**Kick-off: rack-carrying AGV for a rental fleet**

A rental firm wants to hire out automated guided vehicles to warehouses in their peak seasons. The vehicle drives under a loaded rack, lifts it and carries it to a picking station. We plan 600 a year. Units move from site to site and get knocks and little care, so worn wheels must be changed on site with hand tools, without opening the body.

**Racks (fixed)**
- Up to 400 kg, centre of mass up to 800 mm above the floor and 50 mm off centre.
- Underside 220 mm above the floor; the legs leave a clear square of 900 mm.
- Feet must rise at least 5 mm.
- Racks stand in tight blocks. A rack keeps its heading while the vehicle changes direction beneath it, and the vehicle must stay within an 850 mm circle as it does so.
- Set-down within 10 mm and 1 degree. Code labels are on the floor and under each rack.

**Duty**
- 2 m/s loaded, 8 hours' running, recharge within 2 hours. The hirer's chargers are 48 V.
- Dry indoor concrete, with ridges or dips up to 8 mm under the vehicle and joint steps up to 3 mm.
- Sites are fenced and people stay out while vehicles run. The stop function must reach PL d to ISO 13849-1, with a stop button at each end.
- At most 120 kg, for the hirer's van tail lifts.

**Money and works**
- Build cost aim: 8,000 euros.
- We are a welding and machining shop. The budget covers eight dedicated moulds or dies in all. Assembly is by hand, in small cells.

**Design reasoning**

**1. What the rack asks of the vehicle**

Rack and vehicle together weigh about 500 kg, or 4,900 N. The lift raises the rack and its own moving parts, about 4.2 kN. A load 50 mm off centre adds 200 N·m of pitch, and the tilt with one pair of casters in an 8 mm dip about 50. A start or stop at 0.8 m/s² adds about 280 N·m (400 kg × 0.8 × 0.81 m, plus the vehicle's share). So 530 N·m of pitch is the worst case. At 1.2 m/s² it would be 670, and wheels would lift at 660. From 2.2 m/s the stop takes 3.0 m.

**2. Turning under a rack that stays still**

Four steered drives would let the whole vehicle crab, but need eight motors. I take two driven wheels at mid-length, which spin the body about its centre, and a deck that turns against the body. With the lift that makes four motors, which serves the cost aim. The body is 760 x 526 mm over its bumpers and sweeps a circle of about 765 mm.

**3. Grip without springs**

Spring-loaded drive wheels are the usual answer. A 3 mm step asks for about 870 N of drive, which at a friction of 0.5 needs 870 / 0.5 = 1,740 N on the wheels. The empty vehicle weighs only about 1,000 N, so such springs would lift it off its casters.

Instead, each side has a rocker that carries the front caster and the drive wheel, and a lever that carries the rear caster. The lever's fork presses on a roller over the axle. The pivots lie 140 mm from the axle and the casters 245 mm, so the wheels take 1 − 140/245 = 43 % of the supported weight, loaded or empty. In a stop this falls to an estimated 37 %, which asks for a friction of 0.22.

- Rocking 2.5 degrees follows a ridge or dip of 10.7 mm between the casters.
- All wheels stay down until a pair of pivots is unloaded: 4,700 N × 0.14 m = 660 N·m. That is 130 over the worst case.
- The worst pivot carries 4,700/4 + 530/(2 × 0.28) = 2,120 N. With its trail and the braking force its caster takes about 1,360 N, and is rated for 200 kg.
- That caster's wheel, trailing 87 mm from the pin, bends the 12 mm S355 arm to about 41 MPa at the pin's hole (118 N·m over 2,900 mm³). It also stands 37 mm inside the arm's middle, which twists the arm with 50 N·m and adds about 41 MPa of shear there.

**4. Drive wheels**

A 400 W servo with a 10:1 right-angle gearbox gives 1.27 × 10 × 0.92 = 11.7 N·m a wheel, and 300 rpm on 140 mm wheels is 2.2 m/s. The peak of 35 N·m gives 1,000 N for both wheels, within the gearbox's 40 N·m. A 3 mm step against 60 mm casters needs about 870 N with the load off centre toward it.

The drivers are set to start and stop at no more than 0.8 m/s². The spring brakes hold 14 N·m a wheel, so they stop the fully loaded vehicle no harder. With a 150 kg rack they make 400 N / 250 kg = 1.6 m/s² and about 330 N·m of pitch in an 8 mm dip, against (1,470 + 780) × 0.14 = 315: wheels lift. Weaker or staggered brakes, and their longer stop, must be worked out. The gearbox's nose reaches into the wheel, so the tyre's middle lies only 16 mm from the middle of the outer bearing.

**5. A lift with an open middle**

Both sets of labels are best read on the central axis. Four corner screws would leave it open, but need four nuts, four bearings and a belt around casters and motors. One hollow 100 x 10 ball screw does the same job around a fixed camera post, so neither camera needs a slip ring.

- Force: 0.64 × 37.5 × 0.8 = 19 N·m on the screw, or about 10 kN at 85 %, against 4.2 kN.
- The 15:1 gearbox is rated 25 N·m and sees 15 at most.
- Main bearing: 2 × 530/0.122 + 4,200 = 13 kN while braking, and 20 kN if the drive's peak runs the lift into an end stop, against 50.9 kN static.
- Four 16 mm shafts keep the platform from turning. Rubber pads below and polyurethane rings above stop it 2 mm beyond the 20 mm stroke.

**6. Deck and turn drive**

A second 200 W servo rides under the platform. Through 60:1 and the same 42:105 gear pair it gives 0.64 × 150 × 0.75 = 72 N·m. A metre-square rack of 400 kg has about 67 kg·m², so it turns at 1.1 rad/s².

The deck is 12 mm 6061. In the worst stop its fuller end takes 1,960 + 530/0.6 = 2,840 N, at 300 mm from the centre or 192 mm beyond the screw. Carried only by the hub's width less one countersink (5,100 mm³), that gives about 107 MPa. Steel of the same thickness would add some 18 kg and use up the mass margin.

**7. Seeing and stopping**

Two safety-rated scanners, at perhaps 2,000 euros each, would take half the cost aim. The fence already keeps people out, so I use two unrated lidars against racks and fallen goods. At 2.2 m/s they look 4.1 m ahead, since a stop takes 3.0 m, or 3.8 m if the spring brakes have to make it. A safety controller takes the stop buttons, both bumpers' ribbon switches and the wheel encoders. It watches the braking ramp and then removes torque and brake supply.

**8. Power and leads**

A 48 V 20 Ah battery sits at the rear. At an estimated 110 W it lasts 960/110 = 8.7 h, and 15 A refills it in about 1.4 h. Charging contacts and a hand-charger socket reach it through a diode. Leads are tied to ribs and guards, with slack at the rockers and the platform. The shells' leads are coiled, so that they can be plugged in while a shell is held clear.

**9. Making**

- Chassis, side frames, rockers and levers: laser-cut S235 and S355, welded; the seats for gearboxes and pivot pins are machined.
- Wheel cores, sleeve, hub and post: turned 6061. Gears: turned and hobbed. Lift and turn use the same pinion, one each.
- Fascias: laser-cut and rolled, without tools.
- Shells: moulded ABS, 3 mm with 1 degree of draft. Thermoforming has cheaper tools, but every arch, slot and window would be trimmed by hand or router.
- Moulds and dies: two shells, lens, tyre, bumper and mat. Lens and bumper are used at both ends.
- Bought: motors, gearboxes, ball screw, bearings, casters, battery, electronics.

**10. Assembly and service**

1. Weld and paint the frames.
2. Build rockers and levers on the bench, bolt them in, then add motors and wheels.
3. Screw down the electrical units from above.
4. Build the lift on its own base and lower it in.
5. Fit trays, scanners and looms, then fascias and side frames.
6. Lower the battery in; fit shells and deck. Calibrate, then test under load.

A drive wheel comes off outward after its cover disc and six M6. A caster drops through the floor plate's opening after four M8 from below.

**11. Check against the brief**

- 400 kg, 800 mm high, 50 mm off: to be tested, once fatigue at the deck's countersinks and the arms' welds is worked out, and the turn bearing's rating is open. With the front casters in an 8 mm dip, 660 N·m stand against 200 + 0.8 × 350 + 50 = 530. A stop at 1.2 m/s² there would lift wheels, as would a stop above 1.3 m/s² anywhere.
- Underside 220: missed. It's 210 lowered and about 218 at the deck's end with one pair of casters on an 8 mm ridge, but 210 + 8 + 4.6 × 198/280 = 221 with the drive wheels on it too. The hub must be 2 mm shorter.
- Feet 5 mm up: met on a level floor, 10. Missed with one pair of casters in an 8 mm dip: that end's pivots sink 8 × 140/245 = 4.6 mm, and with the vehicle turned 45 degrees a foot 450 × √2 = 636 mm out sinks 4.6 × 776/280 = 12.7 mm and drags, or 8 + 4.6 × 496/280 = 16.1 mm if the drive wheels are in the dip too. With the shorter hub the stroke must grow from 20 to 35 mm, which leaves 35 − 12 − 16.1 = 6.9 mm; screw and guide shafts grow too and need room under the deck, as the turn motor and pinion do under the front shell. At the upper stop the motor's tail would reach a height of 153 mm, where the shell leaves 140, and the pinion's washer 197, where the hump leaves 187. New places have to be worked out for these, the camera well, the hub's flange, the upper lift switch and the leads over the turn gearbox.
- Rack keeps its heading: to be tested. The deck turns endlessly, at up to 120 degrees a second, but how closely it follows the body isn't shown. 850 mm circle and 900 mm between the legs: met, 765.
- 10 mm and 1 degree: to be tested.
- 2 m/s: met, 2.2.
- 8 h: to be tested, 8.7 estimated when new. A battery that has lost a tenth gives 7.9, so a larger one must be found. Recharge in 2 h from 48 V: 1.4 at 15 A. Whether the hirer's chargers give that, and this battery's end voltage, is to be asked.
- 8 mm ridges and dips: met for the wheels' travel, 10.7. 3 mm steps: to be tested; grip decides.
- PL d: to be calculated for the whole stop chain, then validated. Stop button at each end: met.
- 120 kg: met on estimate. The program's estimate is 93 kg, and a sum by pieces comes to about 103.
- Wheels changed on site: met, for drive wheels and casters.
- Eight moulds or dies: met, six.
- 8,000 euros: not costed. Suppliers' prices and, for 600 a year, the shop's hours are still to be added up. Four motors, unrated lidars, shared pinions and untooled fascias serve it.

Weak spots still open:
- The deck comes down to 5 to 7 mm over the shells and the scanners don't see the middle of the flanks, so it may move only under a rack inside the fence. The vehicle is unfit for shared aisles. For set-up and repair, our works and each hirer have a two-hand control, which reaches the safety controller by radio in the same safe protocol as the fence's gate. Without a closed gate the deck moves only while both its buttons are held. The wheels' drivers share the deck's torque-off lines, so the safety controller stops everything if a wheel turns meanwhile. Lost radio takes up to 0.3 s to be noticed and the brakes 0.3 s to close, and a deck with a full rack runs on for 2.1 rad/s × 67 kg·m² / (0.64 × 150 N·m) = 1.5 s. The rack's corners sweep up to 0.45 m beyond the bumpers. So the control is fixed to a stand 4.2 m from the vehicle (2.1 s × 1.6 m/s + 0.25 m + 0.45 m = 4.1 m). It guards only its holder, so everyone else must stand clear. Each hirer has to say how, or a barrier must be added.
- The turn drive's peak puts 45 N·m on a gearbox rated 35, or 70 in an emergency stop. The driver's limit must come down to 35, which still gives 35 × 2.5 = 87 N·m at the deck.
- The right-angle gearboxes' outer sizes and the turn bearing's rating need a supplier's confirmation.
- Changing the battery means taking off the deck and the rear shell.

The model below still lifts only 20 mm, and has the taller hub, the strong brakes and the smaller battery. Until that is put right, it can't be released.

design.py (build123d, millimetres) builds the pieces and their assembly, and ends with product, the parts list, where each made piece names the folder of its shop programs. Its other words: bodies: what moves as one, the first standing still; joins: how the copies of a body hold; joints: a tree, each at 0 in the pose drawn; stops: copies that meet at the end of a range; loops: pins that close a linkage; couples: gears, screws, belts and cables; rolls: how it runs on the floor; cables: drawn only; order: each copy with the way it comes from, and how far; show: about six seconds of the product at work; along: threaded on before the wire is fixed; carries: the load of its use; yearly: how many are made in a year; spec: the ratings, loads, sizes and flows of such a product; turn: leaves its place by turning; drives: what moves each axis; tools: tool points with their payload. Part 1 of 4:

FILE: design.py
"""Latent lifting AGV for 400 kg: two driven wheels and four casters on equalising levers, a ball-screw lift and a turning deck.

The front is at -x, the left side at -y. Of two like copies, the first is the left or the front one.
"""

import functools
from collections import namedtuple
from math import acos, asin, cos, hypot, pi, radians, sin, tan

from build123d import *


SIDES = ENDS = (-1, 1)
UP, DOWN = (0, 0, 1), (0, 0, -1)
LEAD_IN = 0.5
SLIP = 0.06  # a pilot is this much under its bore
PRESS = 0.03  # a pressed pin is this much over its bore
CLAMP_GAP = 0.2  # keeps a clamp ring off its seat, so that it bears on the bearing


def polar(r, angle):
    return r * cos(radians(angle)), r * sin(radians(angle))


def circle_of(d, count, start=0):
    return [polar(d / 2, start + 360 * k / count) for k in range(count)]


def corners_of(dx, dy, about=(0, 0)):
    return [(about[0] + i * dx / 2, about[1] + j * dy / 2) for i in SIDES for j in SIDES]


# ---- Metric screws: pitch, clearance hole, cap head, countersunk head, button head, key, thin nut
# Screws in metal go in with medium-strength thread locker.
Thread = namedtuple("Thread", "pitch clear cap sunk button key nut")
METRIC = {
    3: Thread(0.5, 3.4, 5.5, 6.72, 5.7, 2, 5.5),
    4: Thread(0.7, 4.5, 7, 8.96, 7.6, 2.5, 7),
    5: Thread(0.8, 5.5, 8.5, 11.2, 9.5, 3, 8),
    6: Thread(1, 6.6, 10, 13.44, 10.5, 4, 10),
    8: Thread(1.25, 9, 13, 17.92, 14, 5, 13),
}
DOWEL_D, DOWEL_TIGHT, DOWEL_SLIP, DOWEL_FREE, SHORT_DOWEL_L = 6, 5.98, 6.03, 6.2, 12
FLUSH = 0.1  # a countersunk head lies this much under a curved face

# ---- Plans: half width, end of the straight side, tip, radius and half angle of the bow, corner radius
Plan = namedtuple("Plan", "side corner tip bow angle r")
BODY = Plan(260, 234, 370, 380, 30, 40)
BUMPER = Plan(263, 240, 380, 392, 30, 50)
DECK = Plan(242, 217, 338, 415, 25, 45)
CORNER_ANGLE = 30

# ---- Wheels
WHEEL_D, WHEEL_W, WHEEL_FACE, TREAD_T, TREAD_R = 140, 40, 258, 8, 6
AXLE_Z = WHEEL_D / 2
DISC_D, DISC_T, DISC_SCREW_CIRCLE, DISC_HOLE_D, DISC_HOLE_PITCH = 104, 3, 88, 4, 35
DISC_SCREWS, DISC_HOLES = circle_of(DISC_SCREW_CIRCLE, 12), circle_of(DISC_HOLE_PITCH, 2)
CUP_D, WEB_T, HEAD_ROOM_D, TREAD_LIP, DISC_THREAD = 108, 8, 56, 6, 8  # inside of the core
RIM_STEP_D, PEG_D, PEG_DEPTH, PEGS = 118, 5, 7, circle_of(114, 12, 15)  # the tread wraps a step at each side of the rim and is pegged into the outer one
WHEEL_FLANGE_D, WHEEL_PILOT_D, WHEEL_SCREW_CIRCLE = 50, 25, 40  # the gearbox's output flange
WHEEL_SCREWS = circle_of(WHEEL_SCREW_CIRCLE, 6)

# ---- Chassis
FLOOR_Z, FLOOR_T = 20, 8
FLOOR_TOP = FLOOR_Z + FLOOR_T
FLOOR_INSET, NOTCH_X, NOTCH_Y, FLOOR_WINDOW_D, SOUND_HOLE_D, BATTERY_WINDOW = 8.5, 66, 121, 84, 12, (124, 160, 20)
RIB_T, RIB_Y, RIB_H, RIB_LOW, RIB_END, RIB_RAMP = 5, 113, 40, 22, 300, 20
CROSS_RIB_X = (-194, 111)
OUTRIGGER_X, OUTRIGGER_H, OUTRIGGER_LOW, OUTRIGGER_END = (-93, 103), 26, 16, 199
LEDGE_X, LEDGE_W, LEDGE_Z = (208, 272), 24, 107
LEDGE_TOP = LEDGE_Z + RIB_T
SKIRT_T, SKIRT_Y, SKIRT_TOP, SKIRT_END = 3, 256.5, 62, 217
ARCH_R, ARCH_T, ARCH_Y, ARCH_DIP = 90, 2, 219, 26
BOW_W, BOW_T, BOW_END, BOW_Y = 20, 2, 145, 254
LUG_W, LUG_H, LUG_SCREW_Z, LUG_STATIONS = 18, 50, 70, (-291, -258, 258, 291)  # the screws lie above the bumper, behind the shell
BRACKET_X, BRACKET_PITCH, BRACKET_W, BRACKET_T, BRACKET_Z = 144, 24, 96, 5, (FLOOR_TOP, 77)
SKIRT_SCREW_Z, SHELL_SCREW_Z, SHELL_SLOT = 50, 69, (13, 4.5)
LOOM_X, LOOM_Z, LOOM_T, TIE_D, KEY_HOLE_D = (-85, 105), (53, 160), 2, 5, 12
TIE_HOLES = [(x, z) for x in range(-60, 101, 40) for z in range(77, 160, 15) if x < LOOM_X[1] - 2 * TIE_D]
BRACKET_SCREW_X = [BRACKET_X + s * BRACKET_PITCH / 2 for s in SIDES]

# ---- Casters
CASTER_X, CASTER_Y, CASTER_H, CASTER_D, CASTER_W, CASTER_TRAIL = 245, 172, 82, 60, 26, 18
CASTER_PLATE, CASTER_HOLES, CASTER_RACE_D, CASTER_AXLE_D, CASTER_WELL_D = (90, 60, 8), (75, 45), 50, 10, 104

# ---- Suspension
# At each side a rocker carries the front caster and the wheel, and a lever the rear caster; the lever's fork presses on a roller over the axle.
# The chassis hangs on the four pivots, and the wheels take 1 - PIVOT_X / CASTER_X = 43 % of its weight at rest.
# In a stop the casters' trail, the load's height and the braking force under the pivots leave them 37 %, so they need a friction of 0.22.
ARM_Y, ARM_T, ARM_HUB_R, ARM_R = 203, 12, 48, 6
HUB_T, HUB_FACE_W = 11, 40  # the hot-rolled plate is faced on both sides where it runs between the bushes
PIVOT_X, PIVOT_Z, ROCK = 140, 54, 2.5  # the wheels follow a ridge or a dip of 10.7 between the casters
ARM_NOSE, ARM_TAIL, TAB_Z, TAB_T, TAB_R, TAB_HOLE_D, TAB_TONGUE = 278, 74, 62, 8, 12, 13, (32, 20)
ROLLER_Z, ROLLER_D, ROLLER_W, ROLLER_M, ROLLER_FACE_D = 142, 24, 15, 8, 19  # track roller NATR8
FORK_X, FORK_H, FORK_SLOT, FORK_RELIEF, FORK_LAP_X = (-32, 92), 42, (44, ROLLER_D + 0.1), 2, 42
BEAK_W, BEAK_Z = 36, 37
ARM_BEAK = [(ARM_NOSE, 102), (ARM_NOSE, 74), (200, 74), (PIVOT_X + BEAK_W / 2, BEAK_Z), (PIVOT_X - BEAK_W / 2, BEAK_Z)]  # from the caster to the pivot, in rocker and lever alike
ARM_OUTLINE = [*((-x, z) for x, z in ARM_BEAK), (-40, 46), (ARM_TAIL, 44), (ARM_TAIL, TAB_Z), (44, TAB_Z), (20, 108), (14, ROLLER_Z + 14), (-14, ROLLER_Z + 14), (-24, 104), (-60, 86), (-130, 82), (-180, 102)]
LEVER_OUTLINE = [*ARM_BEAK, (112, 106), (90, ROLLER_Z - 14), (FORK_LAP_X + 2, ROLLER_Z - 14), (FORK_LAP_X + 2, ROLLER_Z + 14), (106, ROLLER_Z + 14), (160, 102)]
SHELF_L, SHELF_W, SHELF_EDGE = CASTER_PLATE[0], 63, ARM_Y - CASTER_Y
SHELF_BEVEL, SHELF_BEVEL_L, SHELF_BEVEL_OFF = 6, 50, 1.5  # the caster's plate leaves no room for a fillet, so the shelf's lower seam lies in a bevel
# Each pivot is one fork whose two ears are bored in one pass. Its stepped pin goes in through the larger bush, until its shoulder meets the arm.
# A washer on the pin's small end stands just clear of the outer ear, and keeps the pin from working back out.
Bush = namedtuple("Bush", "bore d length flange")  # ISO 2795
INNER_BUSH, OUTER_BUSH, BUSH_FLANGE_T = Bush(20, 26, 16, 32), Bush(16, 22, 12, 28), 3
PIN_SEAT_D, PIN_PLAY, END_PLAY = 18, 0.08, 0.2
PIN_PROUD, PIN_THREAD = 0.5, 13
BLOCK_L, BLOCK_W, BLOCK_H, BLOCK_BRIDGE, BLOCK_THREAD = 48, 45, 43, 7, 14
BLOCK_BEVEL = 3  # the wheel's motor passes the inner ear while the lower buffer gives
BLOCK_GAP = HUB_T + 2 * (END_PLAY + BUSH_FLANGE_T)
BLOCK_PITCH, DOWEL_SLOT_L, BLOCK_DOWEL_PROUD = (34, 31), 9, 5  # one dowel stands in a round hole, the other in a slot
ARM_MIDDLE = ARM_Y + ARM_T / 2
BLOCKS = corners_of(2 * PIVOT_X, 2 * ARM_MIDDLE)
BLOCK_SCREWS = [p for at in BLOCKS for p in corners_of(*BLOCK_PITCH, at)]
BLOCK_DOWELS = [(x + e * BLOCK_PITCH[0] / 2, y) for x, y in BLOCKS for e in ENDS]
ROD_X, ROD_Y, ROD_D, ROD_TOP, ROD_THREAD = 88, 205, 10, 104, 13
BUFFER_D, BUFFER_BORE, BUFFER_L = 20, 9.5, 24  # each gives until the roller meets the end of its slot, which is the hard stop
MOTOR_TILT = 15

# ---- Gearboxes and servos
# cube, flange diameter, pilot diameter and length, bolt circle, screw, motor face from the output axis, output journal, crown wheel
# A hypoid stage turns the corner, so each box is short along its output and long toward its motor. The hypoid's offset is not drawn
Gearbox = namedtuple("Gearbox", "cube flange pilot nose circle screw face journal crown")
WHEEL_BOX = Gearbox(70, 92, 64, 33, 80, 6, 50, 35, 54)
LIFT_BOX = Gearbox(60, 60, 40, 5, 52, 5, 85, 22, 44)
TURN_BOX = LIFT_BOX._replace(face=105)  # with a planetary stage of 4:1 in its neck
NECK_D, ADAPTER_L, BOSS_D, BOSS_L = 58, 21, 44, 14  # the boss holds the rear bearing of the lift's and the turn's output
TAPER_D, TAPER_W, TAPER_TRACK, TAPER_SHOULDER_D = 55, 14, (46, 51), 52  # taper roller bearings 32907, back to back
TAPER_BACKS = (8, 12)
SEAL_BORE, SEAL_D, SEAL_W = 48, 58, 7  # radial lip seal
SEAL_Z = WHEEL_BOX.nose - SEAL_W
BOX_FLANGE_T, BOX_THREAD, WHEEL_REACH = 8, 10, 37
WHEEL_RATIO, LIFT_RATIO, TURN_RATIO = 10, 15, 60
SERVO, SERVO_FLANGE_T, SERVO_PILOT_D, SERVO_PILOT_L, SERVO_CIRCLE = 60, 7, 50, 3, 70  # 60 mm servo flange
SERVO_SHAFT_D, SERVO_SHAFT_L, ROTOR_D, TAIL_D = 14, 20, 30, 10
WHEEL_MOTOR_L, DECK_MOTOR_L, BRAKE_L, ENCODER_L = 70, 55, 32, 18
# Angled plugs, whose leads leave toward the shaft: height, sides and ends on the housing, height of the lead
Plug = namedtuple("Plug", "high ys zs lead")
MOTOR_PLUG, BRAKE_PLUG, ENCODER_PLUG = Plug(12, (-12, 2), (-26, -4), 6), Plug(9, (4, 12), (-24, -8), 5), Plug(20, (-7, 7), (-15, -1), 16)
SERVO_SCREWS = circle_of(SERVO_CIRCLE, 4, 45)

# ---- Lift
STROKE, OVERRUN, LEAD = 20, 2, 10
BASE_T, BASE_X, BASE_Y, BASE_EAR_Y = 12, (-184, -100, 100), 110, 16
BASE_TOP = FLOOR_TOP + BASE_T
BASE_SCREWS, BASE_DOWELS = [(-172, -57), (-168, 4)], [(-40, -92), (40, 92)]
RELIEF_D, RELIEF_DEPTH, WASHER_ROOM_D = (120, 170), 1, 32
GROOVE_W, GROOVE_DEPTH, GROOVE_ANGLE = 18, 9, 30  # passes the cameras' USB-C plugs, 12.4 x 6.5
MAIN_BORE, MAIN_D, MAIN_T, MAIN_RACE_D = 80, 165, 22, 122  # crossed-roller ring RU124
MAIN_TOP = BASE_TOP + MAIN_T
INNER_SCREWS, OUTER_SCREWS, MAIN_COUNTERBORE = circle_of(97, 10, GROOVE_ANGLE + 18), circle_of(148, 10), (9.5, 5.4)
MODULE, WHEEL_TEETH, PINION_TEETH, PRESSURE_ANGLE, BACKLASH = 2, 105, 42, 20, 0.1
GEAR_W, PINION_W, PINION_BORE, KEY, KEYWAY_TO = 12, 14, 16, (22, 5, 5), 10.3  # key DIN 6885, 5 x 5
PINION_L, PINION_HUB_D, PINION_NECK = 24, 28, 6
SPUR_RATIO = WHEEL_TEETH / PINION_TEETH
CENTRES, PINION_ANGLE = MODULE * (WHEEL_TEETH + PINION_TEETH) / 2, 23
LIFT_AXIS, TURN_AXIS = polar(CENTRES, 180 + PINION_ANGLE), polar(CENTRES, 180 - PINION_ANGLE)
LIFT_GEAR_Z, GEAR_HOLLOW, GEAR_HUB_D, GEAR_BORE, GEAR_WEB_T, SPIGOT = 44, (196, 5), 175, 130, 6, 2
SCREW_D, SCREW_BORE, SCREW_FLANGE_T, SCREW_TOP = 100, 82, 10, 152
SCREW_Z = MAIN_TOP + GEAR_WEB_T
NUT_D, NUT_L, NUT_FLANGE_D, NUT_FLANGE_T, NUT_PILOT_D, NUT_PILOT_L = 126, 42, 156, 10, 112, 4
PLATFORM_Z, PLATFORM_T, PLATFORM_X, PLATFORM_Y, PLATFORM_EAR = 124, 12, 104, 112, (-170, 22, 94)
PLATFORM_TOP = PLATFORM_Z + PLATFORM_T
NUT_SCREWS, SLEEVE_SCREWS, COUNTERBORE = circle_of(140, 6), circle_of(140, 12, 15), (10, 5.4)
GUIDES, GUIDE_D, GUIDE_FOOT_D, GUIDE_THREAD = corners_of(156, 190), 16, 22, 13
BUSHING_D, BUSHING_L, BUSHING_PILOT, BUSHING_FLANGE, BUSHING_HOLES = 28, 70, 6, (48, 34, 6), (31, 22)  # LMHP16L
BUSHING_TOP, BUSHING_SEAT_L, SHAFT_HOLE_D = PLATFORM_Z + BUSHING_PILOT, 6.5, 17.5
# The lift's stops bear on the platform, never on the bushings: a rubber pad on each of two bridges below it, a ring under each shaft's washer above it.
STOP_RING, STOP_PAD = (15.5, 26, 4), (100, 10, 4)
BRIDGE_Y, BRIDGE_T, BRIDGE_LEG, BRIDGE_WINDOW_Z = 103, STOP_PAD[1], (49, 62), 60
BRIDGE_TOP, BRIDGE_THREAD = PLATFORM_Z - OVERRUN - STOP_PAD[2], 13
BRIDGE_SCREWS = corners_of(sum(BRIDGE_LEG), 2 * BRIDGE_Y)
GUIDE_SHOULDER, GUIDE_TOP = 52, PLATFORM_TOP + STROKE + OVERRUN + STOP_RING[2]
BUSHING_SCREWS = [p for guide in GUIDES for p in corners_of(*BUSHING_HOLES, guide)]
WASHER_D, WASHER_T = 26, 5
MOTOR_PLATE_Z, MOTOR_PLATE_T, MOTOR_PLATE_X, MOTOR_PLATE_Y = 63, 6, (-182, -97), (-110, -12)
SPACER_D, SPACER_EDGE, SPACERS = 14, 0.3, [(-173, -20), (-173, -95), (-105, -100)]
SPACER_PILOT_D, SPACER_PILOT_L, SPACER_SEAT_L = 10, 2.5, 3  # the spacers' pilots set the pinion's centre distance
LIFT_BOX_Z = MOTOR_PLATE_Z + MOTOR_PLATE_T
LIFT_REACH = LIFT_BOX_Z - (LIFT_GEAR_Z + (GEAR_W + PINION_W) / 2) - PINION_NECK
SENSOR_D, SENSOR_PITCH, SENSOR_L, SENSOR_GAP = 8, 1, 60, 1
FLAG_X, FLAG_W, FLAG_T, FLAG_FOOT, FLAG_TOP, FLAG_SCREWS = -112, 20, 3, -152, 128, [(-145, 0), (-131, 0)]
SENSORS = [(-NUT_FLANGE_D / 2 - SENSOR_GAP, 117), (-NUT_D / 2 - SENSOR_GAP, 98)]  # tip and height; they switch at a lift of 3 and of 16

# ---- Turn
TURN_BORE, TURN_D, TURN_T, TURN_Z = 150, 180, 13, 148  # crossed-roller ring RB15013
TURN_TOP = TURN_Z + TURN_T
SLEEVE_BORE, SLEEVE_D, CLAMP_T, TURN_SHOULDER_D = 128, 156, 9, 172
TURN_GEAR_Z, TURN_SCREW_CIRCLE, INDEX, INDEX_ANGLE = 138, 191, (9, 4), 0
TURN_SCREWS, HUB_THREAD = circle_of(TURN_SCREW_CIRCLE, 16, 360 / 32), 10
TURN_REACH = TURN_GEAR_Z - (PINION_W - GEAR_W) / 2 - PLATFORM_Z - PINION_NECK
HUB_D, HUB_FLANGE_D, HUB_FLANGE_T, DECK_THREAD = 202, 232, 24, 16  # the flange fills the shells' opening over most of the stroke
TURN_GEAR_TOP = TURN_GEAR_Z + GEAR_W
HUB_Z = TURN_GEAR_TOP + CLAMP_GAP
HOME_SENSOR = polar(TURN_SCREW_CIRCLE / 2, INDEX_ANGLE)

# ---- Deck
HEIGHT, MAT_T, DECK_EDGE, OPENING_D, DECK_SCREW_CIRCLE, MAT_HOLE_D = 210, 3, 8, 122, 216, 18
DECK_T = 12  # chamfered from below to its edge
DECK_TOP = HEIGHT - MAT_T
DECK_Z = DECK_TOP - DECK_T
DECK_SCREWS, DECK_PLUGS = circle_of(DECK_SCREW_CIRCLE, 8), corners_of(360, 290)
DECK_DOWELS = circle_of(DECK_SCREW_CIRCLE, 2, 22.5)
PANE, PANE_X = (58, 80, 2), 256
PANE_ROOM = (PANE[0] + 1, PANE[1] + 1, 1.5)

# ---- Camera post and well
WELL_Z, WELL_T, WELL_D, WELL_SCREWS, WELL_HOLES, WELL_HOLE_D = 159, 4, 124, circle_of(52, 4, 45), circle_of(112, 4, 45), 4
BEZEL_D, BEZEL_T, EAR_D, LIGHT_D, LENS_D = 46, 2.5, 7, 36, 22
CAMERA_D, CAMERA_THREAD, CAMERA_PIN_D, CAMERA_PIN_L, RACK_CAMERA_L, RACK_PIN = 32, 9, 3, 5, 30, (20.5, 0)  # a pin clocks each camera
FLOOR_CAMERA_Z, FLOOR_CAMERA_L, CAMERA_FLANGE, CAMERA_SCREWS, FLOOR_PIN = 55, 21, (54, 3), circle_of(45, 3, 60), (22.5, 0)  # it sees 130 of the floor
POST_Z, POST_D, POST_MOUTH_D, POST_FLANGE_T, POST_PORT, POST_NOTCH = 37, 62, 55, 8, (20, 104), (20, 41.5)
POST_SCREW_CIRCLE, POST_DOWEL_D, POST_DOWEL_TIGHT = 71, 4, 3.98
POST_SCREWS, POST_DOWEL = circle_of(POST_SCREW_CIRCLE, 3, GROOVE_ANGLE + 60), polar(POST_SCREW_CIRCLE / 2, GROOVE_ANGLE + 120)

# ---- Shells
WALL, SHELL_OPENING_D = 3, 240
DRAFT, SEAM = 1, 6
HIGH_TOP, HIGH_R, LOW_TOP, LOW_R, FENDER_X = 188, 24, 143, 6, (-118, -18)
HUMP_PLAN, HUMP_TOP, HUMP_CORNER, HUMP_R, HUMP_DRAFT = [(-291, 34), (-190, 142)], 190, 25, 8, 10  # under the deck, in the front scanner's blind sector
SHELL_ARCH_R = ARCH_R + ARCH_T + 1
WINDOW_TOP, WINDOW_Y, WINDOW_R = 131, (223, 217), 4
SLOT_Z, SLOT_Y = (154, 174), 184  # gives the rear scanner 185 degrees, the front one has 255
LINER_X, LINER_Z, LINER_T, LINER_PLAY, LINER_HOLE_D, AERIAL_Z = 308, 150, 2, 2, 8, 174  # the antenna's lead passes over the scan plane
LINER_EDGE = [(193, LINER_Z + LINER_T), (193, 166), (180, 179), (150, HIGH_TOP - WALL)]
HATCH_X, HATCH_W = (-355, -293), 60
BUTTONS, BUTTON_D, BUTTON_BEZEL, BUTTON_L = [(-330, s * 100) for s in SIDES], 12, (16, 3), 22
ANTENNA, ANTENNA_D, ANTENNA_L = (318, 160), 10, 16
ANTENNA_M, ANTENNA_STUD, ANTENNA_BOSS_D = 6, 12, 12
CORNER_STATION, CORNER_SCREW_Z = 281, 130
RIVET_NUT_D, RIVET_NUT_L, RIVET_NUT_GRIP, RIVET_NUT_HEAD = 6, 10, 4, (9, 0.75)  # its head fills the gap to the shell

# ---- Fascias and what they carry; a station is the way along the body's plan from its tip
# The rear end follows the front one
FASCIA_INSET, FASCIA_T, FASCIA_TOP, FASCIA_END = 5, 3, 136, 218
PORT_W, PORT_Z, WINDOW_CORNER = 64, (70, 96), 2
STOP_STATION, STOP_Z, POCKET_W, POCKET_H, POCKET_DEPTH, POCKET_T = 177, 110, 56, 40, 16, 2
STOP_HOLE_D, STOP_D, STOP_COLLAR, STOP_HEAD, STOP_L = 22, 30, 8, 13, 24
STOP_PANEL_D = 22.3  # panel hole to IEC 60947-5-1
LAMP_STATIONS, LAMP_Z, LAMP_H, LAMP_PROUD, LAMP_WALL, LAMP_ANGLE = (139, 221), 80, 16, 4, 1.8, 27
LENS_GROOVE, BUMPER_Z, BUMPER_R, BUMPER_NOTCH = 0.5, (22, 61), 7, (84, 12, 4)
STRIP_H, STRIP_T, LAMP_LEAD_STATION, LEAD_HOLE_D = 10, 1.5, 146, 6
GROMMET_BORE, GROMMET_FLANGE = 3, (9, 1.5)
RIBBON_Z, RIBBON_H, RIBBON_T, RIBBON_PLAY, RIBBON_LEAD_STATION = 42, 12, 3, 0.2, 45
RAIL_T, RAIL_M, RAIL_SCREW_Z, RAIL_STATIONS = 3, 3, 54, (-275, -212, -70, 70, 212, 275)
RAIL_INSET = FASCIA_INSET - RAIL_T
SERVICE_STATION, SERVICE_Z, SERVICE_FLANGE, SERVICE_L = 100, 112, (28, 5), 20
SCANNER_X, SCANNER_Z, SCANNER, SCANNER_HEAD, SCANNER_HOLES, SCANNER_LEADS = (322, 333), 111, (50, 50, 40), 30, 40, (8, 5)
STAND_X, STAND_W, STAND_T, STAND_FOOT, STAND_BACK, STAND_NOTCH = 350, 50, 4, 318, 311, (40, 20, 3)  # the scanner's leads drop through the notch
STAND_SCREWS, NOSE_UNIT, NOSE_SCREW_Y, NOSE_LEAD_D = [(330, s * 16) for s in SIDES], (13, 62, 22), 18, 14
NOSE_Z = sum(PORT_Z) / 2
CONTACT, CONTACTS = (4, 22, 14), [(NOSE_UNIT[0], s * 15, 0) for s in SIDES]

# ---- Electrics
BATTERY_X, BATTERY, BATTERY_SOCKETS = 212.5, (185, 222, 154), {"load": -94, "signal": -56, "charge": 92}  # 6.1 litres for 960 Wh
NICHE, BATTERY_FOOT_T, GRIP = 16, 4, (50, 100, 20)
BATTERY_SCREWS = [(BATTERY_X + e * (BATTERY[0] - NICHE) / 2, s * y) for e, y in zip(ENDS, (70, 20)) for s in SIDES]
TRAY_X, TRAY_W, TRAY_T, TRAY_Y = 232, 90, 2.5, (RIB_Y + 2, 221)
TRAY_SCREWS = corners_of(44, 254, (sum(LEDGE_X) / 2, 0))
BOARD, BOARD_HOLES, BOARD_Y, STANDOFF_L, STANDOFF_D = (88, 98, 1.6), (76, 86), 171, 10, 4.2
BOARD_Z = LEDGE_TOP + STANDOFF_L
STANDOFFS = [p for s in SIDES for p in corners_of(*BOARD_HOLES, (TRAY_X, s * BOARD_Y))]
# the board's keyed plugs: x, y, turn
BOARD_PLUGS = {"left wheel": (-37, -27, 90), "lift": (-37, -9, 90), "right wheel": (-37, 9, 90), "turn": (-37, 27, 90), "front": (-19, 42, 0), "safety": (20, -42, 0), "computer": (20, 42, 0),
               "supply": (37, 27, 90), "service": (37, 14, 90), "battery": (37, 3, 90), "right lamp": (37, -10, 90), "left lamp": (37, -22, 90), "home": (-21, -42, 0)}
PLUG_H, BOARD_CORNER = 7, 3
COMPUTER, COMPUTER_FOOT_T = (88, 72, 28), 2
SOCKET_W, SOCKET_H, UNIT_THREAD, UNIT_NICHE, UNIT_FOOT_T = 10, 5, 8, 9, 3
# size, sockets on its top, places on the floor plate and turn; each unit is a plain case that is screwed down through a niche at each end
Unit = namedtuple("Unit", "size sockets places turn", defaults=[0])


def two_rows(count, pitch):
    return [((k - (count - 1) / 2) * pitch, s * 6.5) for s in SIDES for k in range(count)]


def unit_feet(u):
    return [(e * (u.size[0] - UNIT_NICHE) / 2, 0) for e in ENDS]


DRIVER = Unit((88, 26, 56), two_rows(4, 17), [(-144, s * y) for y in (165, 137) for s in SIDES])
SAFETY = Unit((96, 45, 110), [(11 * i, 14 * j) for j in (-1, 0, 1) for i in range(-3, 4)], [(-246, 0)])
JUNCTION = Unit((62, 24, 36), two_rows(4, 11), [(-199, -236)])
CONVERTER = Unit((84, 24, 46), [(x, 0) for x in (-24, -8, 8, 24)], [(-242, -99)])
SPEAKER = Unit((42, 24, 24), [(0, 0)], [(-245, -50)])
PRECHARGE = Unit((36, 30, 32), [(-10, -10), (10, -10), (10, 10)], [(-196, 234)])
CHOPPER = Unit((84, 40, 26), [(-26, 0)], [(-310, -70)], 90)
FUSE = Unit((36, 24, 32), two_rows(1, 0), [(327, -84)])
ISOLATOR = Unit((36, 36, 50), [(-10, -10), (-10, 10), (10, -10)], [(327, -50)], 90)
BARREL_D, BARREL_Z, BARREL_REACH, BARREL_HOLE_D, KEY_SLOT = 14, 70, 39, 16, (3, 9, 8)  # the isolator's key barrel
CONTACTOR = Unit((36, 34, 52), corners_of(20, 20), [(327, 48)])
DIODE = Unit((36, 34, 32), [(-10, -10), (-10, 10), (10, 10)], [(326, 85)], 90)
UNITS = [DRIVER, SAFETY, JUNCTION, CONVERTER, SPEAKER, PRECHARGE, CHOPPER, FUSE, ISOLATOR, CONTACTOR, DIODE]
UNIT_SCREWS = [(x + dx, y + dy) for u in UNITS for x, y in u.places for dx, dy in (polar(r, u.turn) for r, _ in unit_feet(u))]
STAND_FEET = [(e * x, y) for e in ENDS for x, y in STAND_SCREWS]
FLOOR_THREADS = {4: UNIT_SCREWS, 6: BATTERY_SCREWS}
FLOOR_SCREWS = {4: STAND_FEET, 6: GUIDES + BASE_SCREWS + [(ROD_X, s * ROD_Y) for s in SIDES] + BLOCK_SCREWS}


# ======== Sketches and features that many pieces use
def frame(origin, z_dir=UP, x_dir=None):
    return Location(Plane(origin, x_dir or ((0, 1, 0) if abs(z_dir[0]) > 0.99 else Plane.XY.x_dir), z_dir))


def level(points, z):
    return [(x, y, z) for x, y in points]


def plan_corners(p, inset):
    """The corners of a plan's +x end, from +y to -y, and their radii."""
    side, corner, centre, bow = p.side - inset, p.corner - inset * tan(radians(CORNER_ANGLE / 2)), p.tip - p.bow, p.bow - inset
    (nx, ny), (dx, dy) = polar(1, p.angle), polar(1, -CORNER_ANGLE)
    run = (bow - (corner - centre) * nx - side * ny) / (dx * nx + dy * ny)
    x, y = corner + run * dx, side + run * dy
    return [(corner, side), (x, y), (centre + bow / nx, 0), (x, -y), (corner, -side)], [p.r - inset] * 2 + [bow] + [p.r - inset] * 2


def plan(p, inset=0.0, z=0.0):
    points, radii = plan_corners(p, inset)
    with BuildSketch(Plane.XY.offset(z)) as sketch:
        with BuildLine():
            FilletPolyline(*points[::-1], *((-x, y) for x, y in points), radius=radii * 2, close=True)
        make_face()
    return sketch.sketch


def rim(station, inset, z):
    """The place on the body's +x end at that station: z points out, y up."""
    (a, b, *_), _ = plan_corners(BODY, 0)
    cut = BODY.r * tan(radians(CORNER_ANGLE / 2))
    at, heading, left = Vector(BODY.tip, 0), 0, abs(station)
    bow_end = Vector(BODY.tip - BODY.bow, 0) + Vector(polar(BODY.bow, BODY.angle))
    runs = [(BODY.bow * radians(BODY.angle), BODY.bow), ((Vector(b) - bow_end).length - cut, 0), (BODY.r * radians(CORNER_ANGLE), BODY.r), ((Vector(a) - Vector(b)).length - 2 * cut, 0)]
    for length, r in runs:
        step, left = min(left, length), max(left - length, 0)
        turn = step / r * 180 / pi if r else 0
        at += Vector(polar(r, heading + turn)) - Vector(polar(r, heading)) if r else Vector(polar(step, heading + 90))
        heading += turn
    at -= Vector(polar(inset, heading))
    side = -1 if station < 0 else 1
    return frame((at.X, side * at.Y, z), (*polar(1, side * heading), 0), (*polar(1, side * heading + 90), 0))


def rounded(points, r):
    with BuildSketch() as sketch:
        with BuildLine():
            FilletPolyline(*points, radius=r, close=True)
        make_face()
    return sketch.sketch


def rectangle(xs, ys):
    return [(xs[0], ys[0]), (xs[1], ys[0]), (xs[1], ys[1]), (xs[0], ys[1])]


def mirrored(half):
    return [*half, *((x, -y) for x, y in half[::-1])]


Fold = namedtuple("Fold", "plane points radii t width")  # bent sheet: middle line and inside radii, in a plane at one edge


def middle_line(fold):
    with BuildLine() as line:
        FilletPolyline(*fold.points, radius=[r + fold.t / 2 for r in fold.radii])
    return line.wire()


def fold_section(fold):
    line = middle_line(fold)
    a, b = (line.offset_2d(fold.t / 2, side=side, closed=False) for side in (Side.LEFT, Side.RIGHT))
    ends = [Line(p, min((b @ 0, b @ 1), key=lambda q: (q - p).length), mode=Mode.PRIVATE) for p in (a @ 0, a @ 1)]
    return fold.plane * Face(Wire([*a.edges(), *b.edges(), *(e.edge() for e in ends)]))


def sheet(fold):
    extrude(fold_section(fold), fold.width, dir=fold.plane.z_dir)


def lathe_points(profile):
    """A profile of (diameter, z) or (diameter, z, chamfer), as (r, z) with its chamfers cut."""
    spots, out = [Vector(p[0] / 2, p[1]) for p in profile], []
    for k, (p, spot) in enumerate(zip(profile, spots)):
        near = (spots[k - 1], spots[(k + 1) % len(spots)])
        out += [spot + (q - spot).normalized() * p[2] for q in near] if len(p) > 2 else [spot]
    return [(p.X, p.Y) for p in out]


def turned(profile, mode=Mode.ADD):
    with BuildSketch(Plane.XZ) as section:
        Polygon(*lathe_points(profile), align=None)
    revolve(section.sketch, Axis.Z, mode=mode)


def ring(bore, d, z0, z1, edge=LEAD_IN):
    return [(bore, z0, edge), (d, z0, edge), (d, z1, edge), (bore, z1, edge)]


def rod(d, z0, z1, mode=Mode.ADD, at=(0, 0)):
    with Locations((*at, (z0 + z1) / 2)):
        Cylinder(d / 2, abs(z1 - z0), mode=mode)


def block(xs, ys, zs, mode=Mode.ADD):
    with Locations(tuple(sum(v) / 2 for v in (xs, ys, zs))):
        Box(*(abs(v[1] - v[0]) for v in (xs, ys, zs)), mode=mode)


def about(size):
    return -size / 2, size / 2


def drilled(places, d, depth):
    with Locations(*places):
        Cylinder(d / 2, 2 * depth, mode=Mode.SUBTRACT)


def bored(places, d, depth, edge=LEAD_IN):
    """A fitting hole with its lead-in."""
    with Locations(*places):
        CounterSinkHole(d / 2, d / 2 + edge, depth, 90)


def sunk(places, m, depth):
    with Locations(*places):
        CounterSinkHole(METRIC[m].clear / 2, METRIC[m].sunk / 2, depth, 90)


def tap_drill(m, depth):
    return round(m - METRIC[m].pitch, 1), depth + 3 * METRIC[m].pitch


def tapped(places, m, depth):
    """A blind thread, with the drill's run-out and point under it."""
    d, deep = tap_drill(m, depth)
    point = d / 2 / tan(radians(59))
    with Locations(*places):
        with Locations((0, 0, -depth / 2)):
            Cylinder(m / 2, depth, mode=Mode.SUBTRACT)
        with Locations((0, 0, -deep / 2)):
            Cylinder(d / 2, deep, mode=Mode.SUBTRACT)
        with Locations((0, 0, -deep - point / 2)):
            Cone(0, d / 2, point, mode=Mode.SUBTRACT)


def blind(places, d, depth):
    with Locations(*places):
        with Locations((0, 0, -depth / 2)):
            Cylinder(d / 2, depth, mode=Mode.SUBTRACT)


def from_below(points, z):
    return [frame((x, y, z), DOWN) for x, y in points]


def gear_outline(teeth, z):
    """Involute teeth, one of them on +x."""
    pitch = MODULE * teeth / 2
    base, root, tip = pitch * cos(radians(PRESSURE_ANGLE)), pitch - 1.25 * MODULE, pitch + MODULE
    involute = lambda r: tan(acos(base / r)) - acos(base / r)
    half = lambda r: ((pi * MODULE / 2 - BACKLASH) / (2 * pitch) + involute(pitch) - involute(r)) * 180 / pi
    foot, step, edges = root + 0.3 * MODULE, 360 / teeth, []
    heel = half(foot) + 0.25 * MODULE / root * 180 / pi
    for k in range(teeth):
        at = lambda r, angle: (*polar(r, k * step + angle), z)
        for s in SIDES:
            edges.append(Edge.make_three_point_arc(*(at(r, s * half(r)) for r in (foot, pitch, tip))))
            edges.append(Edge.make_line(at(foot, s * half(foot)), at(root, s * heel)))
        edges.append(Edge.make_three_point_arc(at(tip, -half(tip)), at(tip, 0), at(tip, half(tip))))
        edges.append(Edge.make_line(at(root, heel), at(root, step - heel)))
    return Face(Wire(edges))


def hobbed(teeth, z0, z1):
    extrude(gear_outline(teeth, z0), z1 - z0, dir=UP, mode=Mode.INTERSECT)


def tip_d(teeth):
    return MODULE * (teeth + 2)


# ======== Chassis
def floor_outline():
    notches = [rounded(rectangle(about(2 * NOTCH_X), (s * NOTCH_Y, s * 2 * BODY.side)), 15) for s in SIDES]
    ends = plan(BODY, FLOOR_INSET)
    with BuildSketch() as sketch:
        add(ends)
        Rectangle(2 * SKIRT_END, 2 * (SKIRT_Y + SKIRT_T))
        add(notches, mode=Mode.SUBTRACT)
        with Locations(*corners_of(2 * CASTER_X, 2 * CASTER_Y)):
            Circle(CASTER_WELL_D / 2, mode=Mode.SUBTRACT)
        Circle(FLOOR_WINDOW_D / 2, mode=Mode.SUBTRACT)
        with Locations(*SPEAKER.places):
            Circle(SOUND_HOLE_D / 2, mode=Mode.SUBTRACT)
        with Locations((BATTERY_X, 0)):
            RectangleRounded(*BATTERY_WINDOW, mode=Mode.SUBTRACT)
    return sketch.sketch


def make_floor_plate():
    with BuildPart() as part:
        extrude(floor_outline(), FLOOR_T, dir=UP)
        for m, points in FLOOR_SCREWS.items():
            sunk(from_below(points, 0), m, FLOOR_T)
        for m, points in FLOOR_THREADS.items():
            drilled(points, m, FLOOR_T)
        drilled(BASE_DOWELS, DOWEL_FREE, FLOOR_T)
        drilled(BLOCK_DOWELS, DOWEL_TIGHT, FLOOR_T)
    return part.part


def make_long_rib():
    """Rises at the rear to the tray's ledge."""
    (front, rear), tall = LEDGE_X, LEDGE_Z - FLOOR_TOP
    top = [(RIB_END, RIB_LOW), (rear, tall), (front, tall), (front - RIB_RAMP, RIB_H), (CROSS_RIB_X[0], RIB_H), (-RIB_END, RIB_LOW / 2)]
    with BuildPart() as part:
        with BuildSketch():
            Polygon((-RIB_END, 0), (RIB_END, 0), *top, align=None)
        extrude(amount=RIB_T)
    return part.part


def make_cross_rib():
    """High at the long ribs, low where the lift's motors pass."""
    with BuildPart() as part:
        with BuildSketch():
            low = RIB_Y - (RIB_H - RIB_LOW)
            Polygon((-RIB_Y, 0), (RIB_Y, 0), (RIB_Y, RIB_H), (low, RIB_LOW), (-low, RIB_LOW), (-RIB_Y, RIB_H), align=None)
        extrude(amount=RIB_T)
    return part.part


def make_outrigger():
    """Falls toward its tip, under the wheel's motor."""
    with BuildPart() as part:
        with BuildSketch():
            Polygon((RIB_Y + RIB_T, 0), (OUTRIGGER_END, 0), (OUTRIGGER_END, OUTRIGGER_LOW), (RIB_Y + RIB_T, OUTRIGGER_H), align=None)
        extrude(amount=RIB_T)
    return part.part


LEDGE_THREADS = [(x - sum(LEDGE_X) / 2, y - RIB_Y) for x, y in TRAY_SCREWS if y > 0]


def make_ledge():
    with BuildPart() as part:
        extrude(rounded(rectangle(about(LEDGE_X[1] - LEDGE_X[0]), (0, LEDGE_W)), 2), RIB_T, dir=UP)
        drilled(LEDGE_THREADS, 5, RIB_T)
    return part.part


def make_loom_guard():
    """Shields the lift from the wheel's side; a loom is tied along each of its faces, and a key reaches the roller's screw through it."""
    with BuildPart() as part:
        extrude(rounded(rectangle(LOOM_X, LOOM_Z), 8), LOOM_T, dir=UP)
        drilled(TIE_HOLES, TIE_D, LOOM_T)
        drilled([(0, ROLLER_Z)], KEY_HOLE_D, LOOM_T)
    return part.part


def make_skirt():
    with BuildPart() as part:
        with BuildSketch():
            Polygon(*rectangle((0, SKIRT_END), (FLOOR_TOP, SKIRT_TOP)), align=None)
            with Locations((0, AXLE_Z)):
                Circle(ARCH_R, mode=Mode.SUBTRACT)
        extrude(amount=SKIRT_T)
        drilled([(x, SKIRT_SCREW_Z) for x in BRACKET_SCREW_X], METRIC[5].clear, SKIRT_T)
    return part.part


def make_wheel_arch():
    with BuildPart() as part:
        with BuildSketch(Plane.XZ):
            Polygon(*rectangle((ARCH_R, ARCH_R + ARCH_T), (0, SKIRT_Y - ARCH_Y)), align=None)
        revolve(axis=Axis.Z, revolution_arc=180 + 2 * ARCH_DIP)
    return part.part


BOW = Fold(Plane.YZ.offset(-BOW_W / 2), [(BOW_END, HIGH_TOP - WALL - BOW_T / 2), (BOW_Y - BOW_T / 2, HIGH_TOP - WALL - BOW_T / 2), (BOW_Y - BOW_T / 2, AXLE_Z + ARCH_R + ARCH_T)], [HIGH_R - WALL - BOW_T], BOW_T, BOW_W)


def make_seam_bow():
    """Closes the seam between the shells, and carries their tops."""
    with BuildPart() as part:
        sheet(BOW)
    return part.part


def make_lug():
    with BuildPart() as part:
        with BuildSketch():
            Polygon(*rectangle(about(LUG_W), (FLOOR_TOP - LUG_SCREW_Z, FLOOR_TOP + LUG_H - LUG_SCREW_Z)), align=None)
        extrude(amount=RIB_T)
        drilled([(0, 0)], 4, RIB_T)
    return part.part


BRACKET_THREADS = {m: [(s * BRACKET_PITCH / 2, z) for s in SIDES] for m, z in ((5, SKIRT_SCREW_Z), (4, SHELL_SCREW_Z))}


def make_shell_bracket():
    with BuildPart() as part:
        extrude(rounded(rectangle(about(BRACKET_W), BRACKET_Z), 3), BRACKET_T, dir=UP)
        for m, points in BRACKET_THREADS.items():
            drilled(points, m, BRACKET_T)
    return part.part


# ======== Suspension
def box_screws(box, about=(0, 0), turn=0):
    return [(about[0] + x, about[1] + y) for x, y in circle_of(box.circle, 4, 45 + turn)]


ARM_SCREWS = box_screws(WHEEL_BOX, (0, AXLE_Z), MOTOR_TILT)


def arm_outline():
    beam = rounded(ARM_OUTLINE, ARM_R)
    with BuildSketch() as sketch:
        add(beam)
        with Locations((0, AXLE_Z)):
            Circle(ARM_HUB_R)
    return sketch.sketch


HUB_FACES = (ARM_T - HUB_T) / 2, (ARM_T + HUB_T) / 2


def pivot_hub(x):
    """Faced from the lower edge up, the way the bushes' flanges come, and bored for the pin."""
    low, high = HUB_FACES
    with BuildSketch(Plane.XY.offset(low - ARM_T), Plane.XY.offset(high)) as faces:
        with Locations((x, PIVOT_Z - HUB_FACE_W / 2)):
            SlotCenterToCenter(HUB_FACE_W, HUB_FACE_W, rotation=90)
    extrude(faces.sketch, ARM_T, mode=Mode.SUBTRACT)
    bored(level([(x, PIVOT_Z)], high) + from_below([(x, PIVOT_Z)], low), PIN_SEAT_D, HUB_T)


def make_rocker_arm():
    with BuildPart() as part:
        extrude(arm_outline(), ARM_T, dir=UP)
        bored(level([(0, AXLE_Z)], ARM_T) + from_below([(0, AXLE_Z)], 0), WHEEL_BOX.pilot, ARM_T)
        pivot_hub(-PIVOT_X)
        drilled(ARM_SCREWS, METRIC[6].clear, ARM_T)
        drilled([(0, ROLLER_Z)], ROLLER_M, ARM_T)
    return part.part


def lever_outline():
    return rounded(LEVER_OUTLINE, ARM_R)


def make_rear_lever():
    with BuildPart() as part:
        extrude(lever_outline(), ARM_T, dir=UP)
        pivot_hub(PIVOT_X)
    return part.part


def fork_outline():
    return rounded(rectangle(FORK_X, about(FORK_H)), FORK_H / 3)


def make_lever_fork():
    """Lapped on the lever's inner face, and relieved where it passes the rocker."""
    with BuildPart() as part:
        extrude(fork_outline(), ARM_T, dir=UP)
        with BuildSketch():
            SlotOverall(*FORK_SLOT)
        extrude(amount=ARM_T, mode=Mode.SUBTRACT)
        block((FORK_X[0], FORK_LAP_X), about(FORK_H), (ARM_T - FORK_RELIEF, ARM_T), Mode.SUBTRACT)
    return part.part


def make_track_roller():
    # Drawn as one with its inner ring
    with BuildPart() as part:
        rod(ROLLER_D, LEAD_IN, ROLLER_W - LEAD_IN)
        rod(ROLLER_FACE_D, 0, ROLLER_W)
        rod(ROLLER_M + SLIP, 0, ROLLER_W, Mode.SUBTRACT)
    return part.part


def shelf_outline():
    return rounded(rectangle(about(SHELF_L), (SHELF_EDGE - SHELF_W, SHELF_EDGE)), 2)


def make_caster_shelf():
    with BuildPart() as part:
        extrude(shelf_outline(), ARM_T, dir=UP)
        with BuildSketch():
            with Locations((0, SHELF_EDGE + SHELF_BEVEL_OFF)):
                SlotCenterToCenter(SHELF_BEVEL_L, 2 * (SHELF_BEVEL + SHELF_BEVEL_OFF))
        extrude(amount=SHELF_BEVEL, taper=45, mode=Mode.SUBTRACT)
        drilled(corners_of(*CASTER_HOLES), 8, ARM_T)
    return part.part


def make_buffer_tab():
    with BuildPart() as part:
        with BuildSketch():
            Circle(TAB_R)
            Polygon(*rectangle((-TAB_TONGUE[0], 0), about(TAB_TONGUE[1])), align=None)
            Circle(TAB_HOLE_D / 2, mode=Mode.SUBTRACT)
        extrude(amount=TAB_T)
    return part.part


# Pin, block and inner bush: z runs outward along the pivot's axis, y up; in the outer bush z runs inward
PIN_ENDS = -HUB_T / 2 - END_PLAY - INNER_BUSH.length, BLOCK_W / 2 + PIN_PROUD
PIN_JOURNALS = INNER_BUSH.bore - PIN_PLAY, OUTER_BUSH.bore - PIN_PLAY
PIN_PROFILE = [(0, PIN_ENDS[0]), (PIN_JOURNALS[0], PIN_ENDS[0], 1), (PIN_JOURNALS[0], -HUB_T / 2), (PIN_SEAT_D + PRESS, -HUB_T / 2),
               (PIN_SEAT_D + PRESS, HUB_T / 2, LEAD_IN), (PIN_JOURNALS[1], HUB_T / 2), (PIN_JOURNALS[1], PIN_ENDS[1], 1), (0, PIN_ENDS[1])]


def make_pivot_pin():
    with BuildPart() as part:
        turned(PIN_PROFILE)
        tapped([(0, 0, PIN_ENDS[1])], 6, PIN_THREAD)
    return part.part


BLOCK_FOOT = FLOOR_TOP - PIVOT_Z
BLOCK_TOP = BLOCK_FOOT + BLOCK_H
BLOCK_THREADS = [frame((x, BLOCK_FOOT, z), (0, -1, 0)) for x, z in corners_of(*BLOCK_PITCH)]
BLOCK_DOWEL_HOLE, BLOCK_DOWEL_SLOT = (frame((e * BLOCK_PITCH[0] / 2, BLOCK_FOOT, 0), (0, -1, 0)) for e in ENDS)


def make_pivot_block():
    with BuildPart() as part:
        block(about(BLOCK_L), (BLOCK_FOOT, BLOCK_TOP), about(BLOCK_W))
        chamfer(part.edges().filter_by(Axis.X).group_by(Axis.Y)[-1].sort_by(Axis.Z)[0], BLOCK_BEVEL)
        block(about(BLOCK_L), (BLOCK_FOOT + BLOCK_BRIDGE, BLOCK_TOP), about(BLOCK_GAP), Mode.SUBTRACT)
        rod(INNER_BUSH.d, -BLOCK_W / 2, 0, Mode.SUBTRACT)
        rod(OUTER_BUSH.d, 0, BLOCK_W / 2, Mode.SUBTRACT)
        tapped(BLOCK_THREADS, 6, BLOCK_THREAD)
        bored([BLOCK_DOWEL_HOLE], DOWEL_SLIP, BLOCK_BRIDGE)
        with BuildSketch(Plane(BLOCK_DOWEL_SLOT)):
            SlotOverall(DOWEL_SLOT_L, DOWEL_SLIP)
        extrude(amount=-BLOCK_BRIDGE, mode=Mode.SUBTRACT)
        with BuildSketch(Plane(BLOCK_DOWEL_SLOT)):
            SlotOverall(DOWEL_SLOT_L + 2 * LEAD_IN, DOWEL_SLIP + 2 * LEAD_IN)
        extrude(amount=-LEAD_IN, taper=45, mode=Mode.SUBTRACT)
    return part.part


def flanged_bush(bush):
    bore, d, end = bush.bore, bush.d + PRESS, BUSH_FLANGE_T - bush.length
    with BuildPart() as part:
        turned([(bore, end, LEAD_IN), (d, end, LEAD_IN), (d, 0), (bush.flange, 0), (bush.flange, BUSH_FLANGE_T), (bore, BUSH_FLANGE_T, LEAD_IN)])
    return part.part


def make_pivot_bush():
    return flanged_bush(INNER_BUSH)


def make_outer_bush():
    return flanged_bush(OUTER_BUSH)


ROD_L = ROD_TOP - FLOOR_TOP
ROD_PROFILE = [(0, 0), (ROD_D, 0, LEAD_IN), (ROD_D, ROD_L, LEAD_IN), (0, ROD_L)]


def make_buffer_rod():
    with BuildPart() as part:
        turned(ROD_PROFILE)
        tapped([(0, 0, ROD_L), frame((0, 0, 0), DOWN)], 6, ROD_THREAD)
    return part.part


def make_buffer():
    with BuildPart() as part:
        rod(BUFFER_D, 0, BUFFER_L)
        rod(BUFFER_BORE, 0, BUFFER_L, Mode.SUBTRACT)
    return part.part


# ======== Wheels: z runs outward from the gearbox's flange
WHEEL_OUT = WHEEL_FACE - ARM_Y - WHEEL_REACH
WHEEL_IN, CORE_OUT, CORE_D = WHEEL_OUT - WHEEL_W, WHEEL_OUT - DISC_T, WHEEL_D - 2 * TREAD_T
RIM = [(RIM_STEP_D, WHEEL_IN), (RIM_STEP_D, WHEEL_IN + TREAD_LIP), (CORE_D, WHEEL_IN + TREAD_LIP, 1), (CORE_D, WHEEL_OUT - TREAD_LIP, 1), (DISC_D, WHEEL_OUT - TREAD_LIP), (DISC_D, CORE_OUT)]
CORE_PROFILE = [(WHEEL_PILOT_D, 0, LEAD_IN), (CUP_D, 0), (CUP_D, WHEEL_IN, 1), *RIM, (HEAD_ROOM_D, CORE_OUT, LEAD_IN), (HEAD_ROOM_D, WEB_T), (WHEEL_PILOT_D, WEB_T, LEAD_IN)]
PEG_HOLES = level(PEGS, WHEEL_OUT - TREAD_LIP)

def make_wheel_core():
    with BuildPart() as part:
        turned(CORE_PROFILE)
        drilled(WHEEL_SCREWS, METRIC[6].clear, WEB_T)
        tapped(level(DISC_SCREWS, CORE_OUT), 3, DISC_THREAD)
        blind(PEG_HOLES, PEG_D, PEG_DEPTH)
    return part.part


def make_tread():
    """Of 92 Shore A, moulded over the core's primed rim."""
    with BuildPart() as part:
        rod(WHEEL_D, WHEEL_IN, WHEEL_OUT)
        fillet(part.edges().filter_by(GeomType.CIRCLE), TREAD_R)
        with BuildSketch(Plane.XZ):
            Polygon(*lathe_points([(0, WHEEL_IN), *RIM, (DISC_D + LEAD_IN, WHEEL_OUT), (0, WHEEL_OUT)]), align=None)
        revolve(axis=Axis.Z, mode=Mode.SUBTRACT)
        with Locations(*PEG_HOLES):
            rod(PEG_D, -PEG_DEPTH, 1)
    return part.part


def make_hub_disc():
    with BuildPart() as part:
        rod(DISC_D - LEAD_IN, 0, DISC_T)
        sunk(level(DISC_SCREWS, DISC_T), 3, DISC_T)
        drilled(DISC_HOLES, DISC_HOLE_D, DISC_T)
    return part.part


# ======== Casters, on the floor under their swivel axis
RACE_Z, FORK_Z, FORK_T = CASTER_H - 2 * CASTER_PLATE[2], CASTER_D + 1.5, 4


def make_caster_plate():
    with BuildPart() as part:
        with BuildSketch(Plane.XY.offset(CASTER_H)):
            RectangleRounded(*CASTER_PLATE[:2], 8)
        extrude(amount=-CASTER_PLATE[2])
        rod(CASTER_RACE_D - 8, RACE_Z + 2, CASTER_H)
        rod(2 * CASTER_AXLE_D, RACE_Z, CASTER_H - 2, Mode.SUBTRACT)
        drilled(level(corners_of(*CASTER_HOLES), CASTER_H), METRIC[8].clear, CASTER_PLATE[2])
    return part.part


def make_caster_fork():
    gap, r = CASTER_W / 2 + 1, CASTER_AXLE_D
    with BuildPart() as part:
        rod(CASTER_RACE_D, FORK_Z, RACE_Z + 2)
        rod(2 * CASTER_AXLE_D - SLIP, RACE_Z, CASTER_H - 2.5)
        with BuildSketch(*(Plane.XZ.offset(y) for y in (gap, -gap - FORK_T))):
            Polygon((-CASTER_TRAIL, RACE_Z), (CASTER_TRAIL - r, CASTER_D / 2), (CASTER_TRAIL + r, CASTER_D / 2), (CASTER_TRAIL, RACE_Z), align=None)
            with Locations((CASTER_TRAIL, CASTER_D / 2)):
                Circle(r)
        extrude(amount=FORK_T)
        with Locations(frame((CASTER_TRAIL, 0, CASTER_D / 2), (0, 1, 0))):
            Cylinder((CASTER_AXLE_D - SLIP) / 2, 2 * (gap + FORK_T + 2))
    return part.part


def make_caster_wheel():
    with BuildPart() as part:
        Cylinder(CASTER_D / 2, CASTER_W)
        fillet(part.edges().filter_by(GeomType.CIRCLE), 4)
        Cylinder(CASTER_AXLE_D, CASTER_W + 1.6)
        Hole(CASTER_AXLE_D / 2)
    return part.part


# ======== Right-angle gearboxes: z runs out of the mounting face, x toward the motor
BOX_HUB_D, BOX_PINION_D = 24, 12
COLLAR_D, COLLAR_Z, SLIT_W, CLAMP_SEAT = 35, (4, 14), 1.5, 5
CLAMP_SCREW_AT = frame((11, CLAMP_SEAT, sum(COLLAR_Z) / 2), (0, 1, 0))  # from the motor's face


def box_axis(box):
    return -BOX_FLANGE_T - box.cube / 2


def motor_face(box):
    return frame((box.face, 0, box_axis(box)), (-1, 0, 0), (0, 0, 1))


def pinion_root(box):
    """How far the pinion starts from the motor's face."""
    return box.face - box.crown / 2 - 2


def gearbox_housing(box):
    back, axis = -BOX_FLANGE_T - box.cube, box_axis(box)
    with BuildPart() as part:
        with BuildSketch(Plane.XY.offset(-BOX_FLANGE_T)):
            RectangleRounded(box.cube, box.cube, 6)
        extrude(amount=-box.cube)
        with BuildSketch(Plane(motor_face(box))):
            RectangleRounded(SERVO - 1, SERVO - 1, 4)
        extrude(amount=ADAPTER_L)
        with Locations(motor_face(box)):
            rod(NECK_D, 0, box.face)
        rod(box.flange, -BOX_FLANGE_T, 0)
        turned([(0, 0), (box.pilot - SLIP, 0), (box.pilot - SLIP, box.nose, 1), (0, box.nose)])
        rod(box.journal, axis, box.nose, Mode.SUBTRACT)
        rod(box.crown + 2, axis - BOX_HUB_D / 2, axis + 18, Mode.SUBTRACT)
        rod(BOX_PINION_D, back + 6, axis, Mode.SUBTRACT)
        blind([motor_face(box) * Rot(180, 0, 0)], BOX_HUB_D, pinion_root(box) + 9)
        blind([motor_face(box) * Rot(180, 0, 0)], COLLAR_D + 1, COLLAR_Z[1] + LEAD_IN)
        blind([motor_face(box) * Rot(180, 0, 0)], SERVO_PILOT_D, SERVO_PILOT_L + LEAD_IN)
        blind([motor_face(box) * CLAMP_SCREW_AT * Rot(180, 0, 0)], METRIC[4].cap + 1, box.cube)
        blind([motor_face(box) * Pos(*p) * Rot(180, 0, 0) for p in SERVO_SCREWS], 5, BOX_THREAD)
        blind(box_screws(box), box.screw, BOX_THREAD)
    return part.part


def make_wheel_gearbox():
    inner, outer = TAPER_BACKS
    housing = gearbox_housing(WHEEL_BOX)
    with BuildPart() as part:
        add(housing)
        rod(TAPER_D, inner - TAPER_W - LEAD_IN, inner, Mode.SUBTRACT)
        rod(TAPER_SHOULDER_D, inner, outer, Mode.SUBTRACT)
        rod(TAPER_D, outer, SEAL_Z, Mode.SUBTRACT)
        rod(SEAL_D, SEAL_Z, WHEEL_BOX.nose, Mode.SUBTRACT)
    return part.part


def make_wheel_bearing_cup():
    with BuildPart() as part:
        turned([(TAPER_TRACK[0], 0), (TAPER_D, 0, LEAD_IN), (TAPER_D, TAPER_W, LEAD_IN), (TAPER_TRACK[1], TAPER_W)])
    return part.part


def make_wheel_bearing_cone():
    """The inner ring with its rollers."""
    with BuildPart() as part:
        turned([(WHEEL_BOX.journal - SLIP, 0, LEAD_IN), (TAPER_TRACK[0] - SLIP, 0), (TAPER_TRACK[1] - SLIP, TAPER_W), (WHEEL_BOX.journal - SLIP, TAPER_W, LEAD_IN)])
    return part.part


def make_wheel_seal():
    lip, web = SEAL_BORE, SEAL_W - 2
    with BuildPart() as part:
        turned([(lip, 2), (lip + 3, 1), (lip + 4, web), (TAPER_D, web), (TAPER_D, 0), (SEAL_D, 0, LEAD_IN), (SEAL_D, SEAL_W), (lip + 1, SEAL_W)])
    return part.part


def deck_housing(box):
    back, housing = -BOX_FLANGE_T - box.cube, gearbox_housing(box)
    with BuildPart() as part:
        add(housing)
        turned([(0, back), (BOSS_D, back), (BOSS_D, back - BOSS_L, 2), (0, back - BOSS_L)])
    return part.part


def make_lift_gearbox():
    return deck_housing(LIFT_BOX)


def make_turn_gearbox():
    return deck_housing(TURN_BOX)


def gearbox_input(box):
    """Clamp hub and pinion, from the motor's face."""
    with BuildPart() as part:
        (start, neck), end, floor = COLLAR_Z, pinion_root(box), SERVO_SHAFT_L + LEAD_IN
        turned([(SERVO_SHAFT_D, start, LEAD_IN), (COLLAR_D, start), (COLLAR_D, neck), (BOX_HUB_D - SLIP, neck), (BOX_HUB_D - SLIP, end), (BOX_PINION_D, end + 1),
                (BOX_PINION_D - 2, box.face - 8), (0, box.face - 8), (0, floor), (SERVO_SHAFT_D, floor)])
        block((0, COLLAR_D), about(SLIT_W), (start, SERVO_SHAFT_L - 1), Mode.SUBTRACT)
        blind([CLAMP_SCREW_AT * Rot(180, 0, 0)], METRIC[4].cap + LEAD_IN, COLLAR_D)
        blind([CLAMP_SCREW_AT], METRIC[4].clear, CLAMP_SEAT)
        blind([CLAMP_SCREW_AT], 4, COLLAR_D)
    return part.part


def make_wheel_gearbox_input():
    return gearbox_input(WHEEL_BOX)


def make_lift_gearbox_input():
    return gearbox_input(LIFT_BOX)


def make_turn_gearbox_input():
    return gearbox_input(TURN_BOX)
